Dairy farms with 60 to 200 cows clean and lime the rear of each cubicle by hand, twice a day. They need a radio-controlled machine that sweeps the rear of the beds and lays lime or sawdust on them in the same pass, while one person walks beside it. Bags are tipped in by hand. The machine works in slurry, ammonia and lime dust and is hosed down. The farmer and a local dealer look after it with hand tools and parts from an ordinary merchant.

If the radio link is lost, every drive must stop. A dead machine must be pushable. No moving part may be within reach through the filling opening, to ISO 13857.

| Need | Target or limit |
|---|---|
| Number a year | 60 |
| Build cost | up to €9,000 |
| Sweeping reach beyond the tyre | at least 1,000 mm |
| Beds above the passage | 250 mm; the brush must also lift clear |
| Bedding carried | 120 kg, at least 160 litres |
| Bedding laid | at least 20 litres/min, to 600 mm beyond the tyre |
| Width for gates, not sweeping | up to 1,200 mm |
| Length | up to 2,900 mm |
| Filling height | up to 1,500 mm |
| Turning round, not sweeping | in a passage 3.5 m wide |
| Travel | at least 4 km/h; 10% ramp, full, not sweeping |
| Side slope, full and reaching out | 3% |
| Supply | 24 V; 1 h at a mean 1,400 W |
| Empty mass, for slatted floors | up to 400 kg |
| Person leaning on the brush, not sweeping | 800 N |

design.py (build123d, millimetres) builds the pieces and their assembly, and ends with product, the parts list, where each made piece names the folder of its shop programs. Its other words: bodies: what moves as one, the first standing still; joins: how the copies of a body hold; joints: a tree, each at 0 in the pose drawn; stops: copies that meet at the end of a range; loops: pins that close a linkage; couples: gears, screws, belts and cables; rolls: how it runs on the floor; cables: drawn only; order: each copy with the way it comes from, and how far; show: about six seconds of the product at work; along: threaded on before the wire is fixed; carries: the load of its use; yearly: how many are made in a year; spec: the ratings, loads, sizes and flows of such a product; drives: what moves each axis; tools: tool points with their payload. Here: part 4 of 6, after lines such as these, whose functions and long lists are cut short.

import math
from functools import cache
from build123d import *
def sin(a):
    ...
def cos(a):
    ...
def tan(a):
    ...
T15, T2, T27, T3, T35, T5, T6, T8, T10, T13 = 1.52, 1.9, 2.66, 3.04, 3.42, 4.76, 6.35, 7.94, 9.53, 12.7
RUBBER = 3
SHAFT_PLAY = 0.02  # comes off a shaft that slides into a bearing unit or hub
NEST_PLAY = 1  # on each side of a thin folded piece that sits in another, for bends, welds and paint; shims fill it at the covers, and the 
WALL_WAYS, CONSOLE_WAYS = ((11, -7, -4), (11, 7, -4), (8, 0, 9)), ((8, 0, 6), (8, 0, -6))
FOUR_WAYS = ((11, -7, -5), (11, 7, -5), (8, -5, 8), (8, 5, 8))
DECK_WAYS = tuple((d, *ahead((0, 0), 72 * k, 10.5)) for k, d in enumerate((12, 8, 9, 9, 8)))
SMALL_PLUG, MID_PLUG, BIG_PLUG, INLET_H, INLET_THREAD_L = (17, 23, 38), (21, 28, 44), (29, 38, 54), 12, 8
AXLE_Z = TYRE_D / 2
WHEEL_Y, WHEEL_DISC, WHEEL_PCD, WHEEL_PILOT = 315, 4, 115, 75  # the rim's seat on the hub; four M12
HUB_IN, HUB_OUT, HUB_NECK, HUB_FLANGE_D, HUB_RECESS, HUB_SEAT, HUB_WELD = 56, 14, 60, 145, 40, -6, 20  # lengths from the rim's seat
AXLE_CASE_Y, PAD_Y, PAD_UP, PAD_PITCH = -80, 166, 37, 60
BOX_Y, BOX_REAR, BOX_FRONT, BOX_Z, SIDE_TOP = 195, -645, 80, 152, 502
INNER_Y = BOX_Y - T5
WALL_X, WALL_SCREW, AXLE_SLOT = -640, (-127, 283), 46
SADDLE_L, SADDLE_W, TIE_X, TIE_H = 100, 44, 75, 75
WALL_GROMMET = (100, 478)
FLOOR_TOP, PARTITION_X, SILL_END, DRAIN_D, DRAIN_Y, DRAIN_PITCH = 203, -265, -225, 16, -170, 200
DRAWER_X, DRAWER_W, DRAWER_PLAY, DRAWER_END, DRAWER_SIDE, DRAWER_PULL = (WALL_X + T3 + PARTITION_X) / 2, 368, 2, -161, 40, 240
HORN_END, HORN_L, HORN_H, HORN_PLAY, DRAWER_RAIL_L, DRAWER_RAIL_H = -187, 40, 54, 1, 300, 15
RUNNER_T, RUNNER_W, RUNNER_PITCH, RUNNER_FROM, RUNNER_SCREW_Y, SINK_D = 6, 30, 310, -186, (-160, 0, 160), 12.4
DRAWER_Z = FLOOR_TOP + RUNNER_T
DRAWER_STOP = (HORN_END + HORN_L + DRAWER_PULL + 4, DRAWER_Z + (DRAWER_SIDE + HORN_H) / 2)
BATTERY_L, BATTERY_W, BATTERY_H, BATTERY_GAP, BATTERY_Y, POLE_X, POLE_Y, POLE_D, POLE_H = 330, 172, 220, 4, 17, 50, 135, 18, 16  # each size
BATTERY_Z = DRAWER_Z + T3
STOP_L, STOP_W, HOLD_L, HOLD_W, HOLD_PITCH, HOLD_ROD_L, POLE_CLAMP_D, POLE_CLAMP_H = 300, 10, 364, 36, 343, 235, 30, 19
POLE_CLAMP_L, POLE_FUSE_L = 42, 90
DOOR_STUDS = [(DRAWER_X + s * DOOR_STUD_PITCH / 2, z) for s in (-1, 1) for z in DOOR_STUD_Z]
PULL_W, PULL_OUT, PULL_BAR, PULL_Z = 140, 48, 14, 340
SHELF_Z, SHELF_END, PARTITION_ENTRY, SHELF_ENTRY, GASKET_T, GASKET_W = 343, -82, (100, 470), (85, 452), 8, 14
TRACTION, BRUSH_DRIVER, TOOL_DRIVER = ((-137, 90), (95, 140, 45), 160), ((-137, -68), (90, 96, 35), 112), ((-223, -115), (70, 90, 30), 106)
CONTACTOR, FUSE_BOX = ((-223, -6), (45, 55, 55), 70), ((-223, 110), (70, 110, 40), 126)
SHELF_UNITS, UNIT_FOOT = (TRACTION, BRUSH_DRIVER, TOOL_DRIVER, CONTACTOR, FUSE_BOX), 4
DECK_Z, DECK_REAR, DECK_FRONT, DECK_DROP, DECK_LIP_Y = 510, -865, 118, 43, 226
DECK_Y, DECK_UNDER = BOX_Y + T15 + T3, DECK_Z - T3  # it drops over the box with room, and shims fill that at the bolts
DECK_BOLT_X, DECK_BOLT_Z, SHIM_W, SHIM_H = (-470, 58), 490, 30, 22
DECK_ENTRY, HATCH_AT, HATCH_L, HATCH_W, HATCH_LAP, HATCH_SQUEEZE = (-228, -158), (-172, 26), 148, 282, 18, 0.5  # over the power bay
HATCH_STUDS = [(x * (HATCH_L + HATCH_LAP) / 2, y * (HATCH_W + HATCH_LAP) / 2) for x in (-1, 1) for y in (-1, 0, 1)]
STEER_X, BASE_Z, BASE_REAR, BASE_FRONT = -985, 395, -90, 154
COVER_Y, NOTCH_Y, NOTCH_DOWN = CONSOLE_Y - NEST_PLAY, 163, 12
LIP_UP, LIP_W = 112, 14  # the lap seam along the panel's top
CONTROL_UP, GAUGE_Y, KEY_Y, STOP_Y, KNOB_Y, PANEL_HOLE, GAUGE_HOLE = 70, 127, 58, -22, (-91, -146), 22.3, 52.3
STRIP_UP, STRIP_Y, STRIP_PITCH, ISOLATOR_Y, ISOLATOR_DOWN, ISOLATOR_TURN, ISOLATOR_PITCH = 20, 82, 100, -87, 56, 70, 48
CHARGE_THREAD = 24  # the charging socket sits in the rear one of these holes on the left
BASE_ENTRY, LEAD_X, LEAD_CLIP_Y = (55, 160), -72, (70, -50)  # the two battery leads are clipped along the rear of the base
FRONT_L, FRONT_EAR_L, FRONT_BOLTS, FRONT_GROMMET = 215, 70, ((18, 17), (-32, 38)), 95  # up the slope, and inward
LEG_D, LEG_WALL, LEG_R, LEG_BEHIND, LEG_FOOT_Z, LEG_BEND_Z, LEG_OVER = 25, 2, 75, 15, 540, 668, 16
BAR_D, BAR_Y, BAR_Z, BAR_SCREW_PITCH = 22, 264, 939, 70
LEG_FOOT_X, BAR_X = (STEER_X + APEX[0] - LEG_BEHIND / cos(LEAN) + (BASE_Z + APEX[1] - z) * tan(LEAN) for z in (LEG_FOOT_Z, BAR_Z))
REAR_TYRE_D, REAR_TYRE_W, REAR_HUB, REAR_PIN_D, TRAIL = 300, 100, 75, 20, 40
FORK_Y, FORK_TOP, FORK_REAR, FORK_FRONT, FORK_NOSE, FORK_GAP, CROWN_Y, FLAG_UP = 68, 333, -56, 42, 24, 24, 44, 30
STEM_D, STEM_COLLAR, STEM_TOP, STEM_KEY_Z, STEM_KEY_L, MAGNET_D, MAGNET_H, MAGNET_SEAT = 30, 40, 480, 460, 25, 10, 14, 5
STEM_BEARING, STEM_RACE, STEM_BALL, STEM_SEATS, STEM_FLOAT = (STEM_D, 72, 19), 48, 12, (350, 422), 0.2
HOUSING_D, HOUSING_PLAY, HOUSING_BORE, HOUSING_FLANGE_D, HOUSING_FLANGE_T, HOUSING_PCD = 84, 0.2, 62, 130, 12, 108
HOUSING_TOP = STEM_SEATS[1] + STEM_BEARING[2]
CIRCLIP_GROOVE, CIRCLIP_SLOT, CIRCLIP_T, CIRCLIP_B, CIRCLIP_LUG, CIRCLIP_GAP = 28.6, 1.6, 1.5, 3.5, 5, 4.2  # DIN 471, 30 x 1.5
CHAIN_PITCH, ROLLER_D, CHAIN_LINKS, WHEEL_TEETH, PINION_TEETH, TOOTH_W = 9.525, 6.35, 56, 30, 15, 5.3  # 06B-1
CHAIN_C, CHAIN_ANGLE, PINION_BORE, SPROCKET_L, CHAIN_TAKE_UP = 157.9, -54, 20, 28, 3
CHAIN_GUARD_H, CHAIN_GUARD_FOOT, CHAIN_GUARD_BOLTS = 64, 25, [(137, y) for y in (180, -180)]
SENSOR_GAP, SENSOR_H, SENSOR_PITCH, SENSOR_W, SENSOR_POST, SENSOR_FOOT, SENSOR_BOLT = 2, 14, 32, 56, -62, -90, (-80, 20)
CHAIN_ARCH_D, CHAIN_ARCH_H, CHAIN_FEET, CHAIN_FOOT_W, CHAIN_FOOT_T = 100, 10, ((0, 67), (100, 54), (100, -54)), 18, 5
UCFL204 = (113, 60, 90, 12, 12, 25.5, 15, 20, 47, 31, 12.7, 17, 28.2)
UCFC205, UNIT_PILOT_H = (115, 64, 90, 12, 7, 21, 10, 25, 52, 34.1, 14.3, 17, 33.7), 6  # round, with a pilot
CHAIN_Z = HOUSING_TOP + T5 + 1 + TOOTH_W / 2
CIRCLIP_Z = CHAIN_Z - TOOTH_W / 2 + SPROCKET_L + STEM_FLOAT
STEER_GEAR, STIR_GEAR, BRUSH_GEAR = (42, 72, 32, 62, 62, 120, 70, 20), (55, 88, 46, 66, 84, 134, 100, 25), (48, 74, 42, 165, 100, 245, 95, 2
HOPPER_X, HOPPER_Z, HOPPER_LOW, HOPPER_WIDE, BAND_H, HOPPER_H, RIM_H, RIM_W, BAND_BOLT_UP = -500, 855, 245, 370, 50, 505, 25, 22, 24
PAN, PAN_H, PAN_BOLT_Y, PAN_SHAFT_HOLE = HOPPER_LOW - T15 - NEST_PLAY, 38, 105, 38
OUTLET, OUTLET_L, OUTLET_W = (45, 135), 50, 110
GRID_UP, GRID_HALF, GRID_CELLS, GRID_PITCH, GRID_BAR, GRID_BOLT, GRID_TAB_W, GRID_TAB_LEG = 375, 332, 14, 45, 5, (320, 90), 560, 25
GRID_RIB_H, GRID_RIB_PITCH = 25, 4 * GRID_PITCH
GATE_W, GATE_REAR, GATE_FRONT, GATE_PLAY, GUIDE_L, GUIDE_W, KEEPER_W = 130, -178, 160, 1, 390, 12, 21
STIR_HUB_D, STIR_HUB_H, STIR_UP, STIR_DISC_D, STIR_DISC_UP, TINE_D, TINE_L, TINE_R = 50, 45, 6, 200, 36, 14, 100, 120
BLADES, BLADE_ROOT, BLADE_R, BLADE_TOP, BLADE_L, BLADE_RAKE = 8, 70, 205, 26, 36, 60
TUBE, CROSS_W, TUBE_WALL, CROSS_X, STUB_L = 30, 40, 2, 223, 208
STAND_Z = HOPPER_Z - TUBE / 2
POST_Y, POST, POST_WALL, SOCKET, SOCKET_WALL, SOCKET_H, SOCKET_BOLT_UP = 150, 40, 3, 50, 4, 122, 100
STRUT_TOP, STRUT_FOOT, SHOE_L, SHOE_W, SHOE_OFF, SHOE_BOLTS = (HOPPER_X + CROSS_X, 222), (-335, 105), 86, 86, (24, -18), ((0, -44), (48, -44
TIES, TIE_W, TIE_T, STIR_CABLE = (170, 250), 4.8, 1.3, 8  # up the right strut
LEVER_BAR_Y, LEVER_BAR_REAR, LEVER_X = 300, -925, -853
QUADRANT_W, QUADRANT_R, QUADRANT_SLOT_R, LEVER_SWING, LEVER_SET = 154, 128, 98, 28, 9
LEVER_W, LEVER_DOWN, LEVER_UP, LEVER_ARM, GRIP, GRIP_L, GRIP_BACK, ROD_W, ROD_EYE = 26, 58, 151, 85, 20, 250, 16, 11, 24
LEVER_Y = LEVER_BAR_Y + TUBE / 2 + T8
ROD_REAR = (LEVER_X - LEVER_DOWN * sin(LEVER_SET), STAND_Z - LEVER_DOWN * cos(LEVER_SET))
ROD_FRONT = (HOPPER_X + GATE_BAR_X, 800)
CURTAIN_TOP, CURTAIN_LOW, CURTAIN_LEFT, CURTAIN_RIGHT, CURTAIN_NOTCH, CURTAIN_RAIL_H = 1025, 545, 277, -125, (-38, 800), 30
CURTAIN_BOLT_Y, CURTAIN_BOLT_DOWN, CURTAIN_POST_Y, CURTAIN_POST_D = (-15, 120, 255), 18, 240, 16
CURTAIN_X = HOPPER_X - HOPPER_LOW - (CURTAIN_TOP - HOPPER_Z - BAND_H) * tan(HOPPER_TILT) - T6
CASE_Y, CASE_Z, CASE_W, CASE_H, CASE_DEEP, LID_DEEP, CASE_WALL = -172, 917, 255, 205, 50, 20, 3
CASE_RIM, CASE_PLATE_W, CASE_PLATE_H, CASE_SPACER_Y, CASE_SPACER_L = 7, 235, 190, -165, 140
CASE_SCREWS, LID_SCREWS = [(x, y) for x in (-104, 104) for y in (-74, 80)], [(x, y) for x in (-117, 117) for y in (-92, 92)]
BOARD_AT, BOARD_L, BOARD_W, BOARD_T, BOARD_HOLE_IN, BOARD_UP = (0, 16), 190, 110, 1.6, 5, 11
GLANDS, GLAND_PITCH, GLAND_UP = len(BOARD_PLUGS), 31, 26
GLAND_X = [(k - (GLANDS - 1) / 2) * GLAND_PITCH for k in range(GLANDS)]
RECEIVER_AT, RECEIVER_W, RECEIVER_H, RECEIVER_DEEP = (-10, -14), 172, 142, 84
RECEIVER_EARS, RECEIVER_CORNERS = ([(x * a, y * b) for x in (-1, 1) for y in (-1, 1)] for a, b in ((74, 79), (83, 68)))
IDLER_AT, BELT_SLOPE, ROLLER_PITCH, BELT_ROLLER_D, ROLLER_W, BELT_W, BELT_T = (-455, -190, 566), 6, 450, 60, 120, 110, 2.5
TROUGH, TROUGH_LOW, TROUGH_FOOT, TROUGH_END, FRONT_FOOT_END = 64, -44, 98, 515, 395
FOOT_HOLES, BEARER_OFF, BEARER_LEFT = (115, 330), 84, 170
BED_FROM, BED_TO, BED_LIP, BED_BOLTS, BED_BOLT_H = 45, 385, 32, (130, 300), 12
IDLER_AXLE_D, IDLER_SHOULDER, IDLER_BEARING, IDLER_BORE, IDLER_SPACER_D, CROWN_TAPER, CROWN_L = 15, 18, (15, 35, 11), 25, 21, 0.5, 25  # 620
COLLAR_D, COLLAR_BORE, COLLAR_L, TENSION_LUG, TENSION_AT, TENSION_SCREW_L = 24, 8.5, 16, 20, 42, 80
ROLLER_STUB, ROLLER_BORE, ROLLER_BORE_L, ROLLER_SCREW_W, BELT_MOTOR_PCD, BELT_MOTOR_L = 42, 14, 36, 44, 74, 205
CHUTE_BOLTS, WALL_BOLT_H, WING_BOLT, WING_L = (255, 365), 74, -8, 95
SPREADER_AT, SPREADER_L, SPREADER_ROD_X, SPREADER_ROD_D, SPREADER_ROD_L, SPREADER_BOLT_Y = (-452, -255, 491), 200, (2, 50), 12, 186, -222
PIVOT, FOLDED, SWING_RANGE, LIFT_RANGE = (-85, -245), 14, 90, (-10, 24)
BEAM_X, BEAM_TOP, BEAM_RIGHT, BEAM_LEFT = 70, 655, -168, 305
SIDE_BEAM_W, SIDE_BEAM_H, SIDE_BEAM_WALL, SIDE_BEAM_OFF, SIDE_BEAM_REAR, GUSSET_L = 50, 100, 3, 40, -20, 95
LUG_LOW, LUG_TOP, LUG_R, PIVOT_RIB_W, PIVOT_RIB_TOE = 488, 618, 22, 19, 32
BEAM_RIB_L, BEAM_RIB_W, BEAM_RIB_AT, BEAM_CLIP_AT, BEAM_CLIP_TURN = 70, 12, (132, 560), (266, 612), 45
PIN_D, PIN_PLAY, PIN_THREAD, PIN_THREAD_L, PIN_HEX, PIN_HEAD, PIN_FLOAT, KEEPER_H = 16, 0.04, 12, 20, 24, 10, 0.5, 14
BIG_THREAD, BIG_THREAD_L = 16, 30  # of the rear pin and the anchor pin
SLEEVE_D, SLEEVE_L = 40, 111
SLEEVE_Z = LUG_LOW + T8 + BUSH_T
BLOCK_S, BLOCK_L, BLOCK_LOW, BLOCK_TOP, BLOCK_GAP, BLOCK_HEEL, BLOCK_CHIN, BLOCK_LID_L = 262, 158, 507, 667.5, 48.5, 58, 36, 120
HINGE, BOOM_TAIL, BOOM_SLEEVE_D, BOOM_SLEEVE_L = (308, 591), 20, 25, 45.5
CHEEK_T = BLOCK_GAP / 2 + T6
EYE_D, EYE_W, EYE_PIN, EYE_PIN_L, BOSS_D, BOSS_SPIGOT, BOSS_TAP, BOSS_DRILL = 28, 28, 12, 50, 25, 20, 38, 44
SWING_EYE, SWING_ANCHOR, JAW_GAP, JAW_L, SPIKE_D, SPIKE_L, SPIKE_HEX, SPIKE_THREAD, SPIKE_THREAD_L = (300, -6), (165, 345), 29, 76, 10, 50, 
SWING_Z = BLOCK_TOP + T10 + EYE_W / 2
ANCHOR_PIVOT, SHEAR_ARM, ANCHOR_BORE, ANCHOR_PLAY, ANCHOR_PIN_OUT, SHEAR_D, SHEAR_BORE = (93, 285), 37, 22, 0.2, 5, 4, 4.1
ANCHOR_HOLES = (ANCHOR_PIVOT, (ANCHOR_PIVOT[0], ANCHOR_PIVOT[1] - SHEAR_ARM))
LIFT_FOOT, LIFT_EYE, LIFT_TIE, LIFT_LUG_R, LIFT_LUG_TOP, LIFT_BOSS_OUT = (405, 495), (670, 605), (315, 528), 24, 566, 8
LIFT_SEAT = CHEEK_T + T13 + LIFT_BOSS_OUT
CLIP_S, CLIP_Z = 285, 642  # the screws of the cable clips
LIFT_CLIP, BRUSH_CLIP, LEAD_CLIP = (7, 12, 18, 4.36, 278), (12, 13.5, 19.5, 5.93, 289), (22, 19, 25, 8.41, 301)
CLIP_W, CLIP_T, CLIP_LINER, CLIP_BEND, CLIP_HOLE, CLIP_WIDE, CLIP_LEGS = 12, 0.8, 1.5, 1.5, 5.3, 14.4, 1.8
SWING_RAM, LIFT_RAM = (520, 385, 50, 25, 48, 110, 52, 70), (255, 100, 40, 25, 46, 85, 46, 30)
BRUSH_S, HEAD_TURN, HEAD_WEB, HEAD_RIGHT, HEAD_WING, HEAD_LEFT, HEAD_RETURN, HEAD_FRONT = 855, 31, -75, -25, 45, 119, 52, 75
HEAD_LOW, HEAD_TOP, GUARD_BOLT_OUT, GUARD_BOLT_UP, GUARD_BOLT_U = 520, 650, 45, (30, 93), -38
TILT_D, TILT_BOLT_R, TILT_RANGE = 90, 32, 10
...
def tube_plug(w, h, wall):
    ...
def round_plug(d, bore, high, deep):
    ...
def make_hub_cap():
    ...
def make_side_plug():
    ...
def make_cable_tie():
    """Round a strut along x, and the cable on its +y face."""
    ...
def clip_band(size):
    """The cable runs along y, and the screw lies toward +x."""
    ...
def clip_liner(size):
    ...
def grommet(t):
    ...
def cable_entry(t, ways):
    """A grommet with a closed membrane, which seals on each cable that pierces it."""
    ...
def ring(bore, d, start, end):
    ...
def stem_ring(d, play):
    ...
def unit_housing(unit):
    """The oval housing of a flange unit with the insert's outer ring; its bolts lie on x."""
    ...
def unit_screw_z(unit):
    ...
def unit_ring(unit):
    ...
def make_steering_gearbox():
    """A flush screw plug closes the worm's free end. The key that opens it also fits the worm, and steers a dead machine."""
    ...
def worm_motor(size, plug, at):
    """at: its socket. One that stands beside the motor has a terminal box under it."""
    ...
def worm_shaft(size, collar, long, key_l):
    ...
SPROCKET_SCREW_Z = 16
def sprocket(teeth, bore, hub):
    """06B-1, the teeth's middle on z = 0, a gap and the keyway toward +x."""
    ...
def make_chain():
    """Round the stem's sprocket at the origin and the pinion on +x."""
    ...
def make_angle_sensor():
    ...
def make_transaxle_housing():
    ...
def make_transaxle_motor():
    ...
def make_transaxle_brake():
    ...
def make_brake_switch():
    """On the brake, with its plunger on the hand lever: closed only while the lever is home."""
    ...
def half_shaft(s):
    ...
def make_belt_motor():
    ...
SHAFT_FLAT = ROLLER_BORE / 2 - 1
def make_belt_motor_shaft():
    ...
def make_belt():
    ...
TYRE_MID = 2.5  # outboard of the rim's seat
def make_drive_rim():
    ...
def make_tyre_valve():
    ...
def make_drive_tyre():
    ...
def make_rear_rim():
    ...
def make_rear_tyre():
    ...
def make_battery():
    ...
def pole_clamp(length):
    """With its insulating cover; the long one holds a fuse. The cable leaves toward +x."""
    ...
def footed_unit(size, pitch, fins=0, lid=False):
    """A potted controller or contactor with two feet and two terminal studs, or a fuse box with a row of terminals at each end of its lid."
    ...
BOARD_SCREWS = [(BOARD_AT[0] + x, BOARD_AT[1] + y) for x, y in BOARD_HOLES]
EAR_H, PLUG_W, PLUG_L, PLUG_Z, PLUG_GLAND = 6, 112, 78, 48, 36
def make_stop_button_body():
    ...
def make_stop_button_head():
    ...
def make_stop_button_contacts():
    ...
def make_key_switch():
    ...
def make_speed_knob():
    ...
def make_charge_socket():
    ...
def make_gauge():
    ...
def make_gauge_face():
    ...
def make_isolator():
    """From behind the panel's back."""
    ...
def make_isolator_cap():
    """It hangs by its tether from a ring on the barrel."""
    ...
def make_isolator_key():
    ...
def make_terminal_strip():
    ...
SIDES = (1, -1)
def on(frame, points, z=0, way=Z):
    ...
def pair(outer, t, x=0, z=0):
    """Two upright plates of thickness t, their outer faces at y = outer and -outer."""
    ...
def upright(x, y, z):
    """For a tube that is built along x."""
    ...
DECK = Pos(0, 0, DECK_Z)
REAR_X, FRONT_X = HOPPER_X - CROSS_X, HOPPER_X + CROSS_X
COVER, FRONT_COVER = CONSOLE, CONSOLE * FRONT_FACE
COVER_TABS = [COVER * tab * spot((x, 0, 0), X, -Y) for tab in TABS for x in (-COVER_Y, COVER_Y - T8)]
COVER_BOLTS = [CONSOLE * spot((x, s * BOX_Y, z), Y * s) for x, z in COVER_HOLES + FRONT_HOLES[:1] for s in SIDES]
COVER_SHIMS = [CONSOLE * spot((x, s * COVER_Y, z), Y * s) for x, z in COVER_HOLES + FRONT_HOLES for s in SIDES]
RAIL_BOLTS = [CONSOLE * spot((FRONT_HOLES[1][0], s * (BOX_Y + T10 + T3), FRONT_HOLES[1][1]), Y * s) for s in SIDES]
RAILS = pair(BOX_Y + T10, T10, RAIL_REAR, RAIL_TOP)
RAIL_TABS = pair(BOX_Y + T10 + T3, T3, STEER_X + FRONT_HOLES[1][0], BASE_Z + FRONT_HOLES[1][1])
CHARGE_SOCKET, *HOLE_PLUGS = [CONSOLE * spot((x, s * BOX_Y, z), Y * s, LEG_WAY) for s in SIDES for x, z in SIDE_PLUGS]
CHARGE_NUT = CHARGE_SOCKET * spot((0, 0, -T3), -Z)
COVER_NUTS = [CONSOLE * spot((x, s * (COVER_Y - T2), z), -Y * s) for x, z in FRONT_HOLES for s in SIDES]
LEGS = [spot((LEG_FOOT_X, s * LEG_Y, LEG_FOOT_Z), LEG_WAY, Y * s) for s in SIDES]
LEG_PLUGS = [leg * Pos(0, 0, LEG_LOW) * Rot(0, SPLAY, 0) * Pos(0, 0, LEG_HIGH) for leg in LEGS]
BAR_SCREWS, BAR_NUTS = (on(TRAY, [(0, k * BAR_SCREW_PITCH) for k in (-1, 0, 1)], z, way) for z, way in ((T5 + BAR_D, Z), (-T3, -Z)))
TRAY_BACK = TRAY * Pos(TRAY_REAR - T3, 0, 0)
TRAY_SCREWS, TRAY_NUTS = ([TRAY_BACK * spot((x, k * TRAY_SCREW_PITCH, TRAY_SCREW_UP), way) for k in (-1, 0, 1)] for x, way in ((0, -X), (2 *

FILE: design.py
CONTROLS = [COVER * PANEL * Pos(-y, CONTROL_UP, 0) for y in (STOP_Y, KEY_Y, *KNOB_Y)]
GAUGE, ISOLATOR = COVER * PANEL * Pos(-GAUGE_Y, CONTROL_UP, 0), COVER * REAR_FACE * Pos(-ISOLATOR_Y, -ISOLATOR_DOWN, -T2)
PANEL_NUTS = [at * spot((0, 0, -T2), -Z) for at in CONTROLS] + [ISOLATOR * Pos(0, 0, T2)]
ISOLATOR_SCREWS = on(ISOLATOR, [(0, s * ISOLATOR_PITCH / 2) for s in SIDES], T2)
STRIP = COVER * PANEL * Pos(-STRIP_Y, STRIP_UP, -T2)
STRIP_SCREWS = on(STRIP, [(s * STRIP_PITCH / 2, 0) for s in SIDES], T2)

STEM_BEARINGS = [spot((STEER_X, 0, STEM_SEATS[0] + STEM_BEARING[2]), -Z), spot((STEER_X, 0, STEM_SEATS[1]))]
STEM_BOLTS = on(CONSOLE, HOUSING_HOLES, -HOUSING_FLANGE_T, -Z)
STEER_BOLTS = on(STEER_DRIVE, circle_of(STEER_GEAR[6], 4), -T8, -Z)
CHAIN_WHEEL = STEM * Pos(0, 0, CHAIN_Z - FORK_TOP)
WHEEL_SCREW, PINION_SCREW = (at * spot((0, (bore - SHAFT_PLAY) / 2 + 10, SPROCKET_SCREW_Z), Y) for at, bore in ((CHAIN_WHEEL, STEM_D), (PINION, PINION_BORE)))
CHAIN_GUARD_SCREWS, CHAIN_GUARD_NUTS = on(CONSOLE, CHAIN_GUARD_BOLTS, 0, -Z), on(CONSOLE, CHAIN_GUARD_BOLTS, T8 + T3)
CHAIN_CASE_SCREWS, SENSOR_BOLTS = on(CHAIN_CASE, CHAIN_FEET, CHAIN_FOOT_T), on(SENSOR_SEAT, SENSOR_HOLES, T3)
SENSOR = SENSOR_SEAT * Pos(0, 0, SENSOR_Z - BASE_Z - T8)
SENSOR_SCREWS = on(SENSOR, [(0, s * SENSOR_PITCH / 2) for s in SIDES], T3)
LEAD_CLIPS = [CONSOLE * Pos(LEAD_X, y, T8) for y in LEAD_CLIP_Y]
FLAG_BOLT, REAR_WASHER = REAR_AXLE * Pos(0, FLAG_UP, FORK_Y + T5), REAR_AXLE * spot((0, 0, -FORK_Y), -Z)

AXLE = Pos(0, 0, AXLE_Z)
SADDLES = [spot((0, s * (INNER_Y - SADDLE_W / 2), AXLE_Z + PAD_UP), Z, -X * s) for s in SIDES]
AXLE_BOLTS = on(AXLE, [(x * PAD_PITCH / 2, s * PAD_Y) for s in SIDES for x in SIDES], PAD_UP - 6, -Z)
WHEEL_BOLTS = [at for hub in HUBS for at in on(hub, circle_of(WHEEL_PCD, 4, 0), WHEEL_DISC)]
TYRES = [side(s * (WHEEL_Y + TYRE_MID), 0, AXLE_Z) for s in SIDES]
VALVES = [hub * Rot(0, 0, 50) * Pos(90, 0, 34) * Rot(0, -90, 0) for hub in HUBS]

DRAWER = Pos(DRAWER_X, BATTERY_Y, BATTERY_Z)
BATTERIES = [DRAWER * Rot(0, 0, -90) * Pos(-s * (BATTERY_W + BATTERY_GAP) / 2, 0, 0) for s in SIDES]
# All poles stand toward the door, plus at the rear. The fuse sits on the outer battery's minus pole, and the link runs from it to the inner one's plus pole.
POLE_CLAMPS = [BATTERIES[k] * Pos(-POLE_X, y * POLE_Y, BATTERY_H) * Rot(0, 0, turn) for k, y, turn in ((0, -1, 0), (1, 1, 0), (1, -1, 90))]
POLE_FUSE = BATTERIES[0] * Pos(-POLE_X, POLE_Y, BATTERY_H) * Rot(0, 0, -90)
RUNNERS = [Pos(DRAWER_X + s * RUNNER_PITCH / 2, 0, FLOOR_TOP) for s in SIDES]
RUNNER_SCREWS, RUNNER_NUTS = on(Pos(0, 0, DRAWER_Z), RUNNER_POINTS, (SUNK_HEAD_D - SINK_D) / 2), on(Pos(0, 0, FLOOR_TOP), RUNNER_POINTS, -T3, -Z)
DRAWER_RAILS = [across(x, 0, DRAWER_Z + HORN_H + HORN_PLAY) for x in (PARTITION_X - T8, WALL_X + T3)]
DRAWER_NUTS = [spot((PARTITION_X + T3, *DRAWER_STOP), X), spot((WALL_X, *DRAWER_STOP), -X)]
DRAWER_BOLTS = [at * Pos(0, 0, WELD_NUTS[8][1]) for at in DRAWER_NUTS]
HOLD_RODS, HOLD_NUTS = on(DRAWER, HOLD_HOLES, 1), on(DRAWER, HOLD_HOLES, BATTERY_H + T6)
STUDS, DOOR_NUTS = ([spot((x, y, z), Y) for x, z in DOOR_STUDS] for y in (BOX_Y, BOX_Y + T3))
SHELF_SCREWS, SHELF_NUTS = (on(Pos(0, 0, SHELF_Z), [at for unit in SHELF_UNITS for at in unit_screws(unit)], z, way) for z, way in ((UNIT_FOOT, Z), (-T3, -Z)))
BOX_NUTS = [spot((x, s * INNER_Y, DECK_BOLT_Z), -Y * s) for x in DECK_BOLT_X for s in SIDES]
HATCH = DECK * Pos(*HATCH_AT, RUBBER - HATCH_SQUEEZE)
HATCH_POSTS, HATCH_NUTS = on(HATCH, HATCH_STUDS, HATCH_SQUEEZE - RUBBER), on(HATCH, HATCH_STUDS, T3)
SHIMS = [at for x in DECK_BOLT_X for at in pair(BOX_Y + T15, T15, x, DECK_BOLT_Z)]
DECK_BOLTS = [spot((x, s * DECK_Y, DECK_BOLT_Z), Y * s) for x in DECK_BOLT_X for s in SIDES]
DECK_NUTS = on(DECK, REAR_FEET + FRONT_FEET, -T3, -Z)
GROMMET, TOP_ENTRY, LOW_ENTRY = spot((WALL_X, *WALL_GROMMET), -X, -Y), DECK * Pos(*DECK_ENTRY, 0), CONSOLE * spot((*BASE_ENTRY, T8), Z, -Y)
BAY_ENTRY, AXLE_ENTRY = spot((PARTITION_X, *PARTITION_ENTRY), -X, -Y), spot((SHELF_END, *SHELF_ENTRY), X, Y)
CONSOLE_GROMMET = FRONT_COVER * spot((FRONT_GROMMET, 0, 0), -Z, X)
APRON = across(DECK_FRONT, 0, DECK_UNDER)
APRON_BOLTS = on(APRON, APRON_HOLES, RUBBER + T3)
SIDE_BEAM = ARM * Pos(0, SIDE_BEAM_T, DECK_Z + SIDE_BEAM_H / 2)
ANCHOR = Pos(*SWING_ANCHOR, BEAM_TOP)
ANCHOR_PIN = Pos(*ANCHOR_PIVOT, DECK_Z - PIN_FLOAT)
SHEAR_BOLT, SHEAR_NUT = spot((*ANCHOR_HOLES[1], BEAM_TOP + T10)), spot((*ANCHOR_HOLES[1], BEAM_TOP - T5), -Z)
BIG_WASHERS = [REAR_WASHER, ANCHOR_PIN * spot((0, 0, 0), -Z)]
REAR_NUT, ANCHOR_NUT = (at * Pos(0, 0, WASHERS_7089[BIG_THREAD][2]) for at in BIG_WASHERS)
PIVOT_RIBS = [ARM * across(x, 0, LUG_LOW) for x in (LUG_R, -LUG_R - T6)]
BEAM_CLIP_SEAT = spot((BEAM_X, *BEAM_CLIP_AT), -X, (0, cos(BEAM_CLIP_TURN), -sin(BEAM_CLIP_TURN)))
BEAM_CLIP = BEAM_CLIP_SEAT * Pos(-LIFT_CLIP[1], 0, 0)
BEARERS = [across(IDLER_AT[0] + s * BEARER_OFF - T13 / 2) for s in SIDES]
SPREADER_LUGS = [across(IDLER_AT[0] + s * (BEARER_OFF - T13 / 2 - T6 / 2) - T6 / 2, SPREADER_AT[1] + TUBE / 2, SPREADER_AT[2]) for s in SIDES]
SPREADER_BOLTS = [spot((IDLER_AT[0] + s * (BEARER_OFF + T13 / 2), SPREADER_BOLT_Y, SPREADER_AT[2]), X * s) for s in SIDES]

TROUGH_BOLTS = [CONVEYOR * spot((a, TROUGH_LOW + T3, s * BEARER_OFF), Y, X) for a in FOOT_HOLES for s in SIDES]
DRIVE_ROLLER = CONVEYOR * Pos(ROLLER_PITCH, 0, 0)
ROLLER_UNIT, BELT_MOTOR = DRIVE_ROLLER * spot((0, 0, -TROUGH - T3), -Z, X), DRIVE_ROLLER * Pos(0, 0, TROUGH + T3)
ROLLER_UNIT_BOLTS, ROLLER_UNIT_NUTS = on(ROLLER_UNIT, circle_of(UCFL204[2], 2, 0), -T3, -Z), on(ROLLER_UNIT, circle_of(UCFL204[2], 2, 0), UCFL204[4])
BELT_MOTOR_BOLTS = on(BELT_MOTOR, circle_of(BELT_MOTOR_PCD, 4), -T3, -Z)
ROLLER_SCREW = DRIVE_ROLLER * spot((SHAFT_FLAT + 20, 0, ROLLER_SCREW_W), X)
IDLER_BEARINGS = [CONVEYOR * spot((0, 0, s * (ROLLER_W / 2 - IDLER_BEARING[2])), Z * s) for s in SIDES]
IDLER_SPACERS = [CONVEYOR * spot((0, 0, s * (TROUGH - T35)), Z * s) for s in SIDES]
COLLARS = [CONVEYOR * spot((0, 0, s * (TROUGH + T3)), Z * s) for s in SIDES]
IDLER_BOLTS = [collar * Pos(0, 0, COLLAR_L) for collar in COLLARS]
TENSION_LUGS = [CONVEYOR * spot((TENSION_AT, 0, s * (TROUGH + T3 + TENSION_LUG / 2)), X, Y) for s in SIDES]
TENSION_SCREWS = [lug * Pos(0, 0, COLLAR_D / 2 + TENSION_SCREW_L - TENSION_AT) for lug in TENSION_LUGS]
TENSION_NUTS = [lug * Pos(0, 0, T13) for lug in TENSION_LUGS]
BED_SCREWS, BED_NUTS = (on(CONVEYOR, [(a, BED_BOLT_H) for a in BED_BOLTS], TROUGH + s * T3, Z * s) for s in SIDES)
WALL_BOLTS = on(CONVEYOR, [(a, WALL_BOLT_H) for a in CHUTE_BOLTS], TROUGH - T3, -Z) + on(CONVEYOR, [(WING_BOLT, WALL_BOLT_H)], TROUGH, -Z)
WALL_NUTS = on(CONVEYOR, [(a, WALL_BOLT_H) for a in CHUTE_BOLTS], TROUGH + T3) + on(CONVEYOR, [(WING_BOLT, WALL_BOLT_H)], TROUGH + 2 * T3)

FOOT_SCREWS, SHOE_SCREWS = on(DECK, REAR_FEET, T13), on(DECK, FRONT_FEET, T6)
SOCKET_BOLTS, SOCKET_NUTS = ([spot((REAR_X + end * SOCKET / 2, s * POST_Y, DECK_Z + T13 + SOCKET_BOLT_UP), X * end) for s in SIDES] for end in (-1, 1))
SHOES = [Pos(STRUT_FOOT[0], STRUT_FOOT[1], DECK_Z), Pos(STRUT_FOOT[0], -STRUT_FOOT[1], DECK_Z + T6) * Rot(180, 0, 0)]
STUBS = [Pos(FRONT_X + CROSS_W / 2, s * (HOPPER_LOW - TUBE / 2), STAND_Z) for s in SIDES]
SQUARE_PLUGS = [at * spot((x, 0, 0), way, Y) for at in STUBS for x, way in ((0, X), (-STUB_L, -X))] + [spot((LEVER_BAR_REAR, LEVER_BAR_Y, STAND_Z), -X, Y), spot((REAR_X + CROSS_W / 2, LEVER_BAR_Y, STAND_Z), X, Y)]
SQUARE_PLUGS += [SPREADER * spot((s * SPREADER_L / 2, 0, 0), X * s, Y) for s in SIDES]
CROSS_PLUGS = [spot((REAR_X, -HOPPER_LOW, STAND_Z), -Y, X)] + [spot((REAR_X - CROSS_W, CASE_SPACER_Y + s * CASE_SPACER_L / 2, STAND_Z), Y * s, X) for s in SIDES]
PAN_POINTS = [(s * CROSS_X, y) for s in SIDES for _, y in PAN_HOLES]
PAN_BOLTS, PAN_NUTS = on(HOPPER, PAN_POINTS, T3), on(HOPPER, PAN_POINTS, -TUBE, -Z)
WALLS = [HOPPER * Rot(0, 0, turn) for turn in (0, 90, 180, 270)]
BAND_BOLTS, BAND_NUTS = ([wall * spot((x, 0, BAND_BOLT_UP), way) for wall in WALLS] for x, way in ((HOPPER_LOW, X), (PAN - T3, -X)))
GRID_SCREWS, GRID_NUTS = ([wall * spot((*GRID_BOLT, GRID_UP + z), way) for wall in WALLS] for z, way in ((T35, Z), (-T15, -Z)))
GRID_RIBS = [HOPPER * side(k * GRID_RIB_PITCH + T3 / 2, 0, GRID_UP + T35) for k in (-1, 0, 1)]
GATE = HOPPER * Pos(0, OUTLET[1], -T35)
GUIDES = [HOPPER * Pos(0, OUTLET[1] + s * (GATE_W / 2 + GATE_PLAY + GUIDE_W / 2), -T35) for s in SIDES]
KEEPERS = [HOPPER * Pos(0, OUTLET[1] + s * (GATE_W / 2 + GATE_PLAY + GUIDE_W - KEEPER_W / 2), -T35 - T3) for s in SIDES]
STIR_BOLTS = on(STIR_DRIVE, circle_of(STIR_GEAR[6], 4), -T3, -Z)
STIRRER = HOPPER * Pos(0, 0, STIR_UP) * Rot(0, 0, 90)
STIR_BLADES = [STIRRER * Rot(0, 0, k * 360 / BLADES) * Pos(0, 0, STIR_DISC_UP) for k in range(BLADES)]
TINES = [blade * Pos(TINE_R, BLADE_TOP - TINE_D / 2 - 3, 0) for blade in STIR_BLADES[::BLADES // 2]]
LEVER_SCREWS = [spot((LEVER_X, LEVER_Y, STAND_Z), Y), spot((ROD_REAR[0], LEVER_Y, ROD_REAR[1]), -Y), spot((ROD_FRONT[0], GATE_BAR_END, ROD_FRONT[1]), Y)]
CLAMP_BOLT, CLAMP_WASHER = LEVER * Pos(0, QUADRANT_SLOT_R, T10 + T8), LEVER * spot((0, QUADRANT_SLOT_R, 0), -Z)
LEVER_GRIP = LEVER * Pos(-GRIP_BACK, LEVER_UP, T10 + GRIP / 2)
CURTAIN = across(CURTAIN_X - RUBBER, 0, CURTAIN_TOP)
CURTAIN_BOLTS = on(CURTAIN, CURTAIN_HOLES + [(CURTAIN_POST_Y, STAND_Z - CURTAIN_TOP)], 0, -Z)
CASE_BOLTS, BOARD_BOLTS = on(CASE, CASE_SCREWS, CASE_WALL), on(CASE, BOARD_SCREWS, BOARD_UP + BOARD_T)
LID_BOLTS, EAR_BOLTS = on(CASE, LID_SCREWS, CASE_DEEP + LID_DEEP - 6), on(RECEIVER, RECEIVER_EARS, EAR_H)
CASE_GLANDS, GLAND_NUTS = ([CASE * spot((x, y - CASE_H / 2, GLAND_UP), way, Z) for x in GLAND_X] for y, way in ((0, -Y), (CASE_WALL, Y)))
CASE_NUTS = on(CASE, CASE_SCREWS, -T3, -Z)
PLUG_NECK = RECEIVER * spot((0, -RECEIVER_H / 2 - 3 - PLUG_L, PLUG_Z), -Y)

BOOM = ARM * Pos(HINGE[0], 0, HINGE[1])
BUSHES = [ARM * spot((0, 0, SLEEVE_Z), -Z), ARM * spot((0, 0, SLEEVE_Z + SLEEVE_L))] + [BOOM * spot((0, s * BOOM_SLEEVE_L / 2, 0), Y * s) for s in SIDES]
SWING_PIN, LIFT_PIN = ARM * Pos(0, 0, LUG_TOP), BOOM * spot((0, CHEEK_T, 0), Y, X)
PIN_WASHERS = [ARM * spot((0, 0, LUG_LOW - PIN_FLOAT), -Z), BOOM * spot((0, -CHEEK_T - PIN_FLOAT, 0), -Y)]
PIN_NUTS = [at * Pos(0, 0, WASHERS_7089[PIN_THREAD][2]) for at in PIN_WASHERS]
BLOCK_LID = ARM * Pos(*SWING_EYE, BLOCK_TOP)
SPIKE_WASHER = BLOCK_LID * spot((0, 0, -PIN_FLOAT), -Z)
BOSSES = [Pos(*SWING_ANCHOR, SWING_Z - EYE_W / 2), *[ARM * spot((s, LIFT_SEAT, z), Y) for s, z in (LIFT_FOOT, LIFT_EYE)]]
EYE_SCREWS = [boss * Pos(0, 0, -BOSS_SPIGOT) for boss in BOSSES]
CLIPS = [ARM * spot((CLIP_S, s * CHEEK_T, CLIP_Z + size[1]), Y * s, -Z) for s, size in zip(SIDES, (LIFT_CLIP, BRUSH_CLIP))]
CLIP_SEATS = [ARM * spot((CLIP_S, s * CHEEK_T, CLIP_Z), Y * s) for s in SIDES] + [BEAM_CLIP_SEAT] + on(CONSOLE, LEAD_SCREWS, T8)
CLIP_WASHERS, CLIP_SCREWS = ([seat * Pos(0, 0, CLIP_LEGS + up) for seat in CLIP_SEATS] for up in (0, WASHERS_7089[5][2]))
HEAD_WALL, TILT_PLATE = HEAD * Pos(0, 0, HEAD_LOW + T8), HEAD * spot((HEAD_WEB - T13, TILT_V, HINGE[1]), X, Y)
TILT_BOLTS = on(TILT_PLATE, circle_of(2 * TILT_BOLT_R, 2, 0), T13 + T6)

GUARD_BOLTS = [HEAD_WALL * spot(at, way) for at, way in GUARD_HOLES]
GUARD_NUTS = [bolt * spot((0, 0, -T6 - T2), -Z) for bolt in GUARD_BOLTS]
HEAD_UNIT = HEAD_WALL * Rot(0, 0, BRUSH_GEAR_TURN + 90)
HEAD_UNIT_BOLTS, HEAD_UNIT_NUTS = on(HEAD_WALL, UNIT_HOLES, -T8, -Z), on(HEAD_WALL, UNIT_HOLES, UCFC205[4])
BRUSH_GEARBOX = BRUSH_DRIVE * Rot(0, 0, BRUSH_GEAR_TURN)
BRUSH_GEAR_BOLTS = on(BRUSH_GEARBOX, circle_of(BRUSH_GEAR[6], 4), -T6, -Z)
BRUSH = HEAD * Pos(0, 0, BRUSH_Z)
BRUSH_BOLTS = on(BRUSH, BRUSH_HOLES, T8)
WASHERS = [hub * Pos(0, 0, HUB_SEAT) for hub in HUBS] + [BRUSH_DRIVE * Pos(0, 0, HOLLOW_TOP)]
END_BOLTS = [washer * Pos(0, 0, T3) for washer in WASHERS]
STIR_CAP = STIRRER * Pos(0, 0, STIR_HUB_H)
UNIT_SCREWS = [at * spot((0, -(unit[7] - SHAFT_PLAY) / 2 - 6, unit_screw_z(unit)), -Y) for at, unit in ((ROLLER_UNIT, UCFL204), (HEAD_UNIT, UCFC205))]
SMALL_PLUGS, MID_PLUGS, BIG_PLUGS = ([at * Pos(0, 0, INLET_H) for at in inlets] for inlets in (
    (STEER_DRIVE * STEER_INLET, SWING_FRAME * SWING_INLET, LIFT_FRAME * LIFT_INLET), (BELT_MOTOR * BELT_INLET, STIR_DRIVE * STIR_INLET), (BRUSH_GEARBOX * BRUSH_INLET,)))
RIGHT_STRUT = Location(strut_frame(-1))
NOSE_SCREW = SWING_FRAME * spot((0.25 - SWING_RAM[2] / 2, 0, SWING_RAM[0] - SWING_RAM[7] - 12), -X)


def copies(places, piece):
    return [HEADING * at * piece for at in places]


if __name__ == "__main__":
    end_washer = make_end_washer()
    assembly = Compound(children=[
        HEADING * Pos(PARTITION_X, 0, FLOOR_TOP) * make_floor(),  # Floor-1
        HEADING * across(WALL_X) * make_rear_wall(),  # Rear wall-1
        HEADING * spot((WALL_X, *WALL_SCREW), -X) * round_screw(5, 6),  # Wall screw-1
        HEADING * side(BOX_Y, 0, AXLE_Z) * make_left_side_plate(),  # Left side plate-1
        HEADING * side(-INNER_Y, 0, AXLE_Z) * make_right_side_plate(),  # Right side plate-1
        HEADING * Pos(SHELF_END - T3, 0, SHELF_Z) * make_shelf(),  # Shelf-1
        *copies(SHELF_NUTS, weld_nut(5)),  # Shelf nut
        *copies(STUDS, make_weld_stud()),  # Door stud
        *copies(DRAWER_RAILS, make_drawer_rail()),  # Drawer rail
        *copies(DRAWER_NUTS, weld_nut(8)),  # Drawer stop nut
        *copies(DRAWER_BOLTS, flange_bolt(8, 16)),  # Drawer stop bolt
        *copies(RUNNERS, make_drawer_runner()),  # Drawer runner
        *copies(RUNNER_SCREWS, sunk_screw(5, 16)),  # Runner screw
        *copies(RUNNER_NUTS, lock_nut(5)),  # Runner nut
        HEADING * across(TIE_X, 0, DECK_UNDER - TIE_H / 2) * make_front_tie(),  # Front tie-1
        *copies(SADDLES, make_axle_saddle()),  # Axle saddle
        *copies(BOX_NUTS, weld_nut(8)),  # Box nut
        HEADING * RAILS[0] * make_left_rail(),  # Left rail-1
        HEADING * RAILS[1] * make_rail_foot(),  # Rail foot-1
        *copies(RAILS, make_rail()),  # Rail
        *copies(RAILS, make_rail_head()),  # Rail head
        *copies(RAIL_TABS, make_rail_tab()),  # Rail tab
        *copies(pair(BOX_Y, T3, STEER_X, BASE_Z), make_console_side()),  # Console side
        *copies(HOLE_PLUGS, make_side_plug()),  # Side plug
        HEADING * CONSOLE * make_steering_base(),  # Steering base-1
        *copies(on(CONSOLE, STEER_POSTS, T8 - 1, -Z), make_steering_stop()),  # Steering stop
        *copies(LEGS, make_handlebar_leg()),  # Handlebar leg
        HEADING * spot((BAR_X, 0, BAR_Z), LEG_WAY, Y) * make_handlebar(),  # Handlebar-1
        *copies(LEG_PLUGS, round_plug(LEG_D, LEG_D - 2 * LEG_WALL, PLUG_H, PLUG_DEEP)),  # Leg plug
        HEADING * TRAY * make_tray_seat(),  # Tray seat-1
        HEADING * TRAY * make_tray(),  # Tray-1
        HEADING * TRAY_BACK * make_tray_back(),  # Tray back-1
        *copies(TRAY_SCREWS, round_screw(5, 16)),  # Tray screw
        *copies(TRAY_NUTS, lock_nut(5)),  # Tray nut
        *copies(BAR_SCREWS, round_screw(6, 40)),  # Bar screw
        *copies(BAR_NUTS, lock_nut(6)),  # Bar nut
        HEADING * COVER * make_console_cover(),  # Console cover-1
        HEADING * COVER * PANEL * Pos(0, LIP_UP, 0) * make_panel_lip(),  # Panel lip-1
        *copies(COVER_TABS, make_cover_tab()),  # Cover tab
        HEADING * FRONT_COVER * make_front_cover(),  # Front cover-1
        *copies(COVER_NUTS, weld_nut(8)),  # Cover nut
        HEADING * CONSOLE_GROMMET * cable_entry(T2, CONSOLE_WAYS),  # Console grommet-1
        HEADING * LOW_ENTRY * cable_entry(T8, FOUR_WAYS),  # Base entry-1
        *copies(COVER_SHIMS, ring(8.4, 16, 0, NEST_PLAY)),  # Cover shim
        *copies(COVER_BOLTS, flange_bolt(8, 12)),  # Cover bolt
        *copies(RAIL_BOLTS, flange_bolt(8, 30)),  # Rail bolt
        HEADING * CONTROLS[0] * make_stop_button_body(),  # Stop button body-1
        HEADING * CONTROLS[0] * make_stop_button_head(),  # Stop button head-1
        HEADING * CONTROLS[0] * make_stop_button_contacts(),  # Stop button contacts-1
        HEADING * CONTROLS[1] * make_key_switch(),  # Key switch-1
        *copies(CONTROLS[2:], make_speed_knob()),  # Speed knob
        *copies(PANEL_NUTS, nut(22, 27, PANEL_NUT_H)),  # Panel nut
        HEADING * GAUGE * make_gauge(),  # Battery gauge-1
        HEADING * GAUGE * make_gauge_face(),  # Gauge face-1
        HEADING * GAUGE * spot((0, 0, -T2), -Z) * ring(52, 62, 0, 10),  # Gauge ring-1
        HEADING * ISOLATOR * make_isolator(),  # Isolator-1
        HEADING * ISOLATOR * Rot(0, 0, 90 - ISOLATOR_TURN) * make_isolator_key(),  # Isolator key-1
        HEADING * ISOLATOR * make_isolator_cap(),  # Isolator cap-1
        *copies(ISOLATOR_SCREWS, round_screw(4, 10)),  # Isolator screw
        HEADING * STRIP * make_terminal_strip(),  # Terminal strip-1
        *copies(STRIP_SCREWS, round_screw(4, 10)),  # Strip screw
        *copies(LEAD_CLIPS, clip_band(LEAD_CLIP)),  # Lead cable clip
        *copies(LEAD_CLIPS, clip_liner(LEAD_CLIP)),  # Lead clip liner
        HEADING * CONSOLE * make_stem_bearing_housing(),  # Stem bearing housing-1
        *copies(STEM_BEARINGS, stem_ring(STEM_BEARING[1], 0.05)),  # Stem outer ring
        *copies(STEM_BEARINGS, stem_ring(STEM_BEARING[0], 0)),  # Stem bearing ring
        *copies(STEM_BOLTS, flange_bolt(8, 20)),  # Stem bearing bolt
        HEADING * Pos(STEER_X, 0, HOUSING_TOP) * make_stem_spacer(),  # Stem spacer-1
        HEADING * Pos(STEER_X, 0, CIRCLIP_Z + CIRCLIP_SLOT - CIRCLIP_T) * make_circlip(),  # Stem circlip-1
        HEADING * Pos(STEER_X, 0, FORK_TOP) * make_fork_crown(),  # Fork crown-1
        HEADING * Pos(STEER_X, 0, FORK_TOP) * make_left_fork_leg(),  # Left fork leg-1
        HEADING * Pos(STEER_X, 0, FORK_TOP) * make_right_fork_leg(),  # Right fork leg-1
        HEADING * STEM * make_steering_stem(),  # Steering stem-1
        HEADING * STEM * Pos(0, 0, STEM_KEY_Z - FORK_TOP) * parallel_key(STEM_D, STEM_KEY_L),  # Stem key-1
        HEADING * Pos(STEER_X, 0, STEM_TOP - MAGNET_SEAT) * rod(MAGNET_D, MAGNET_H),  # Stem magnet-1
        HEADING * CHAIN_WHEEL * sprocket(WHEEL_TEETH, STEM_D, 50),  # Chain wheel-1
        HEADING * WHEEL_SCREW * set_screw(6, 10),  # Sprocket screw-1
        HEADING * PINION_SCREW * set_screw(6, 10),  # Sprocket screw-2
        HEADING * PINION * sprocket(PINION_TEETH, PINION_BORE, 34),  # Pinion-1
        HEADING * CHAIN * make_chain(),  # Chain-1
        HEADING * CHAIN_CASE * make_chain_case(),  # Chain case-1
        *copies(CHAIN_CASE_SCREWS, round_screw(5, 12)),  # Chain case screw
        HEADING * CONSOLE * Pos(0, 0, T8) * make_chain_guard(),  # Chain guard-1
        *copies(pair(COVER_Y, T3, STEER_X, BASE_Z + T8), make_chain_guard_end()),  # Chain guard end
        *copies(CHAIN_GUARD_NUTS, weld_nut(6)),  # Chain guard nut
        *copies(CHAIN_GUARD_SCREWS, flange_bolt(6, 16)),  # Chain guard bolt
        HEADING * STEER_DRIVE * make_steering_gearbox(),  # Steering gearbox-1
        HEADING * STEER_DRIVE * worm_motor(STEER_GEAR, SMALL_PLUG, STEER_INLET),  # Steering motor-1
        HEADING * PINION * Pos(0, 0, CHAIN_Z - BASE_Z) * worm_shaft(STEER_GEAR, -1, CHAIN_Z + TOOTH_W / 2 + 1 - BASE_Z, 22),  # Steering output-1
        *copies(STEER_BOLTS, flange_bolt(8, 20)),  # Steering bolt
        HEADING * SENSOR_SEAT * make_sensor_bracket(),  # Sensor bracket-1
        HEADING * SENSOR * make_angle_sensor(),  # Angle sensor-1
        *copies(SENSOR_SCREWS, round_screw(4, 10)),  # Sensor screw
        *copies(SENSOR_BOLTS, flange_bolt(6, 10)),  # Sensor bolt
        HEADING * REAR_AXLE * make_rear_rim(),  # Rear rim-1
        HEADING * REAR_AXLE * make_rear_tyre(),  # Rear tyre-1
        HEADING * REAR_AXLE * ring(SPACER_D + 1.1, 41.9, -REAR_HUB / 2, REAR_HUB / 2),  # Rear wheel bearings-1
        HEADING * REAR_AXLE * ring(REAR_PIN_D, SPACER_D + 1, -REAR_HUB / 2, REAR_HUB / 2),  # Rear inner rings-1
        *copies([REAR_AXLE * spot((0, 0, s * REAR_HUB / 2), Z * s) for s in SIDES], make_wheel_spacer()),  # Wheel spacer
        HEADING * REAR_AXLE * Pos(0, 0, -REAR_PIN_END) * make_rear_pin(),  # Rear pin-1
        HEADING * BIG_WASHERS[0] * washer(BIG_THREAD),  # Rear washer-1
        HEADING * REAR_NUT * lock_nut(BIG_THREAD),  # Rear nut-1
        HEADING * REAR_AXLE * Pos(0, 0, FORK_Y) * make_pin_flag(),  # Pin flag-1
        HEADING * FLAG_BOLT * flange_bolt(8, 16),  # Flag bolt-1
        HEADING * AXLE * make_transaxle_housing(),  # Transaxle housing-1
        HEADING * AXLE * make_transaxle_motor(),  # Transaxle motor-1
        HEADING * AXLE * make_transaxle_brake(),  # Transaxle brake-1
        HEADING * AXLE * make_brake_switch(),  # Brake switch-1
        HEADING * HUBS[0] * half_shaft(1),  # Left half shaft-1
        HEADING * HUBS[1] * half_shaft(-1),  # Right half shaft-1
        *copies(AXLE_BOLTS, flange_bolt(8, 16)),  # Axle bolt
        *copies(HUBS, make_hub()),  # Hub
        *copies([hub * Pos(0, 0, -T13) for hub in HUBS], make_hub_flange()),  # Hub flange
        *copies([hub * Pos(0, 0, HUB_OUT) for hub in HUBS], make_hub_cap()),  # Hub cap
        *copies(WASHERS, end_washer),  # End washer
        *copies(END_BOLTS, flange_bolt(8, 16)),  # End bolt
        *copies(HUBS, make_drive_rim()),  # Drive rim
        *copies(TYRES, make_drive_tyre()),  # Drive tyre
        *copies(VALVES, make_tyre_valve()),  # Tyre valve
        *copies(WHEEL_BOLTS, flange_bolt(12, 16)),  # Wheel bolt
        HEADING * Pos(DRAWER_X, 0, DRAWER_Z) * make_battery_tray(),  # Battery tray-1
        *copies(on(DRAWER, HOLD_HOLES), make_battery_stop()),  # Battery stop
        *copies(BATTERIES, make_battery()),  # Battery
        *copies(HOLD_RODS, rod(6, HOLD_ROD_L)),  # Hold-down rod
        HEADING * DRAWER * Pos(0, 0, BATTERY_H) * make_hold_down_bar(),  # Hold-down bar-1
        *copies(HOLD_NUTS, lock_nut(6)),  # Hold-down nut
        *copies(POLE_CLAMPS, pole_clamp(POLE_CLAMP_L)),  # Pole clamp
        HEADING * POLE_FUSE * pole_clamp(POLE_FUSE_L),  # Main fuse-1
        HEADING * side(BOX_Y + T3) * make_battery_door(),  # Battery door-1
        HEADING * Pos(DRAWER_X, BOX_Y + T3, PULL_Z) * make_door_handle(),  # Door handle-1
        *copies(DOOR_NUTS, flange_nut(6)),  # Door nut
        HEADING * CHARGE_SOCKET * make_charge_socket(),  # Charge socket-1
        HEADING * CHARGE_NUT * nut(CHARGE_THREAD, 30, PANEL_NUT_H),  # Charge nut-1
        HEADING * Pos(*TRACTION[0], SHELF_Z) * footed_unit(*TRACTION[1:], 8),  # Traction controller-1
        HEADING * Pos(*BRUSH_DRIVER[0], SHELF_Z) * footed_unit(*BRUSH_DRIVER[1:], 8),  # Brush controller-1
        HEADING * Pos(*CONTACTOR[0], SHELF_Z) * footed_unit(*CONTACTOR[1:]),  # Main contactor-1
        HEADING * Pos(*TOOL_DRIVER[0], SHELF_Z) * footed_unit(*TOOL_DRIVER[1:], 6),  # Tool controller-1
        HEADING * Pos(*FUSE_BOX[0], SHELF_Z) * footed_unit(*FUSE_BOX[1:], lid=True),  # Fuse box-1
        *copies(SHELF_SCREWS, round_screw(5, 12)),  # Shelf screw
        HEADING * DECK * make_deck(),  # Deck-1
        HEADING * APRON * Pos(0, 0, -T6) * make_deck_end(),  # Deck end-1
        *copies(DECK_NUTS, weld_nut(8)),  # Deck nut
        HEADING * Pos((PARTITION_X + SHELF_END) / 2, 0, DECK_UNDER - GASKET_T) * make_bay_gasket(),  # Bay gasket-1
        *copies(HATCH_POSTS, make_weld_stud()),  # Hatch stud
        HEADING * DECK * Pos(*HATCH_AT, 0) * make_hatch_gasket(),  # Hatch gasket-1
        HEADING * HATCH * make_deck_hatch(),  # Deck hatch-1
        *copies(HATCH_NUTS, lock_nut(6)),  # Hatch nut
        HEADING * Pos(BEAM_X, 0, DECK_Z) * make_cross_beam(),  # Cross beam-1
        HEADING * Pos(BEAM_X - BEAM_RIB_W / 2, *BEAM_RIB_AT) * make_beam_rib(),  # Beam rib-1
        HEADING * SIDE_BEAM * make_side_beam(),  # Side beam-1
        HEADING * SIDE_BEAM * across(SIDE_BEAM_REAR - T5) * make_beam_cap(),  # Beam cap-1
        HEADING * SIDE_BEAM * side(T6 / 2, SIDE_BEAM_END - T6 / 2 * tan(FOLDED), SIDE_BEAM_H / 2) * make_beam_gusset(),  # Beam gusset-1
        HEADING * ARM * Pos(0, 0, LUG_LOW) * make_pivot_bracket(),  # Pivot bracket-1
        *copies(PIVOT_RIBS, make_pivot_rib()),  # Pivot rib
        HEADING * ANCHOR * make_anchor_plate(),  # Anchor plate-1
        HEADING * BOSSES[0] * make_anchor_boss(),  # Anchor boss-1
        HEADING * ANCHOR_PIN * make_anchor_pin(),  # Anchor pin-1
        HEADING * BIG_WASHERS[1] * washer(BIG_THREAD),  # Anchor washer-1
        HEADING * ANCHOR_NUT * lock_nut(BIG_THREAD),  # Anchor nut-1
        HEADING * SHEAR_BOLT * hex_bolt(SHEAR_D, 25),  # Shear bolt-1
        HEADING * SHEAR_NUT * lock_nut(SHEAR_D),  # Shear nut-1
        *copies(BEARERS, make_conveyor_bearer()),  # Conveyor bearer

        *copies(SHIMS, make_deck_shim()),  # Deck shim
        *copies(DECK_BOLTS, flange_bolt(8, 20)),  # Deck bolt
        HEADING * GROMMET * grommet(T3),  # Grommet-1
        HEADING * TOP_ENTRY * cable_entry(T3, DECK_WAYS),  # Deck entry-1
        HEADING * BAY_ENTRY * cable_entry(T3, WALL_WAYS),  # Bay entry-1
        HEADING * AXLE_ENTRY * cable_entry(T3, FOUR_WAYS),  # Shelf entry-1
        HEADING * APRON * make_apron(),  # Apron-1
        HEADING * APRON * Pos(0, 0, RUBBER) * make_apron_strip(),  # Apron strip-1
        *copies(APRON_BOLTS, flange_bolt(6, 12)),  # Apron bolt
        HEADING * SPREADER * make_spreader_tube(),  # Spreader tube-1
        *copies(SPREADER_LUGS, make_spreader_lug()),  # Spreader lug
        *copies(on(SPREADER, [(x, 0) for x in SPREADER_ROD_X], TUBE_WALL - TUBE / 2), make_spreader_rod()),  # Spreader rod
        *copies(SPREADER_BOLTS, flange_bolt(8, 20)),  # Spreader bolt
        HEADING * CONVEYOR * make_conveyor_rear_wall(),  # Conveyor rear wall-1
        HEADING * CONVEYOR * make_conveyor_front_wall(),  # Conveyor front wall-1
        HEADING * CONVEYOR * make_belt_bed(),  # Belt bed-1
        HEADING * CONVEYOR * make_roller_guard(),  # Roller guard-1
        HEADING * CONVEYOR * make_belt_pan(),  # Belt pan-1
        *copies(TENSION_LUGS, make_tension_lug()),  # Tension lug
        HEADING * CONVEYOR * make_belt(),  # Belt-1
        HEADING * CONVEYOR * make_idler_roller(),  # Idler roller-1
        HEADING * CONVEYOR * make_idler_axle(),  # Idler axle-1
        *copies(IDLER_BEARINGS, ring(21.5, IDLER_BEARING[1], 0, IDLER_BEARING[2])),  # Idler outer ring
        *copies(IDLER_BEARINGS, ring(IDLER_BEARING[0], 21.4, 0, IDLER_BEARING[2])),  # Idler inner ring
        *copies(IDLER_SPACERS, make_idler_spacer()),  # Idler spacer
        *copies(COLLARS, make_tension_collar()),  # Tension collar
        *copies(IDLER_BOLTS, flange_bolt(8, 30)),  # Idler bolt
        *copies(TENSION_SCREWS, hex_bolt(8, TENSION_SCREW_L)),  # Tension screw
        *copies(TENSION_NUTS, nut(8, 13, 6.8)),  # Tension nut
        HEADING * DRIVE_ROLLER * make_drive_roller(),  # Drive roller-1
        HEADING * ROLLER_SCREW * set_screw(8, 20),  # Roller screw-1
        HEADING * ROLLER_UNIT * unit_housing(UCFL204),  # Roller bearing housing-1
        HEADING * ROLLER_UNIT * unit_ring(UCFL204),  # Roller bearing ring-1
        *copies(ROLLER_UNIT_BOLTS, round_screw(10, 30)),  # Roller bearing bolt
        *copies(ROLLER_UNIT_NUTS, lock_nut(10)),  # Roller bearing nut
        HEADING * BELT_MOTOR * make_belt_motor(),  # Belt motor-1
        HEADING * BELT_MOTOR * make_belt_motor_shaft(),  # Belt motor shaft-1
        *copies(BELT_MOTOR_BOLTS, round_screw(6, 16)),  # Belt motor bolt
        *copies(BED_NUTS, weld_nut(6)),  # Bed nut
        *copies(BED_SCREWS, flange_bolt(6, 12)),  # Bed bolt
        HEADING * Pos(IDLER_AT[0], 0, 0) * make_chute(),  # Chute-1
        HEADING * Pos(IDLER_AT[0], 0, 0) * make_chute_wall(),  # Chute wall-1
        HEADING * CONVEYOR * Pos(WING_BOLT, WALL_BOLT_H, TROUGH + T3) * make_deflector(),  # Deflector-1
        *copies(WALL_BOLTS, flange_bolt(8, 16)),  # Wall bolt
        *copies(WALL_NUTS, flange_nut(8)),  # Wall nut
        *copies(TROUGH_BOLTS, flange_bolt(8, 16)),  # Conveyor bolt
        *copies([Pos(REAR_X, s * POST_Y, DECK_Z) for s in SIDES], make_stand_foot()),  # Stand foot
        *copies([upright(REAR_X, s * POST_Y, DECK_Z + T13) for s in SIDES], make_stand_socket()),  # Stand socket
        *copies(FOOT_SCREWS, flange_bolt(8, 25)),  # Foot bolt
        *copies([upright(REAR_X, s * POST_Y, DECK_Z + T13) for s in SIDES], make_stand_post()),  # Stand post
        *copies(SOCKET_BOLTS, flange_bolt(10, 65)),  # Socket bolt
        *copies(SOCKET_NUTS, flange_nut(10)),  # Socket nut
        HEADING * spot((REAR_X, 0, STAND_Z), Z, Y) * make_rear_cross_tube(),  # Rear cross tube-1
        *copies(CROSS_PLUGS, tube_plug(CROSS_W, TUBE, TUBE_WALL)),  # Cross tube plug
        HEADING * Pos(LEVER_X, LEVER_BAR_Y, STAND_Z) * make_lever_bar(),  # Lever bar-1
        HEADING * side(LEVER_Y, LEVER_X, STAND_Z) * make_quadrant(),  # Quadrant-1
        HEADING * spot((REAR_X - CROSS_W, CASE_SPACER_Y, STAND_Z), Z, Y) * make_case_spacer(),  # Case spacer-1
        HEADING * CASE * Pos(0, 0, -T3) * make_case_plate(),  # Case plate-1
        *copies(CASE_NUTS, weld_nut(5)),  # Case nut
        HEADING * spot((REAR_X - CROSS_W / 2, CURTAIN_POST_Y, STAND_Z), -X) * make_curtain_post(),  # Curtain post-1
        HEADING * spot((FRONT_X, 0, STAND_Z), Z, Y) * make_front_cross_tube(),  # Front cross tube-1
        *copies(on(HOPPER, PAN_POINTS, -TUBE), make_crush_sleeve()),  # Crush sleeve
        *copies(STUBS, make_side_stub()),  # Side stub
        HEADING * Location(strut_frame(1)) * make_left_strut(),  # Left strut-1
        HEADING * RIGHT_STRUT * make_right_strut(),  # Right strut-1
        *copies([RIGHT_STRUT * Pos(x, 0, 0) for x in TIES], make_cable_tie()),  # Cable tie
        *copies(SHOES, make_strut_shoe()),  # Strut shoe
        *copies(SHOE_SCREWS, flange_bolt(8, 16)),  # Shoe bolt
        *copies(SQUARE_PLUGS, tube_plug(TUBE, TUBE, TUBE_WALL)),  # Tube plug
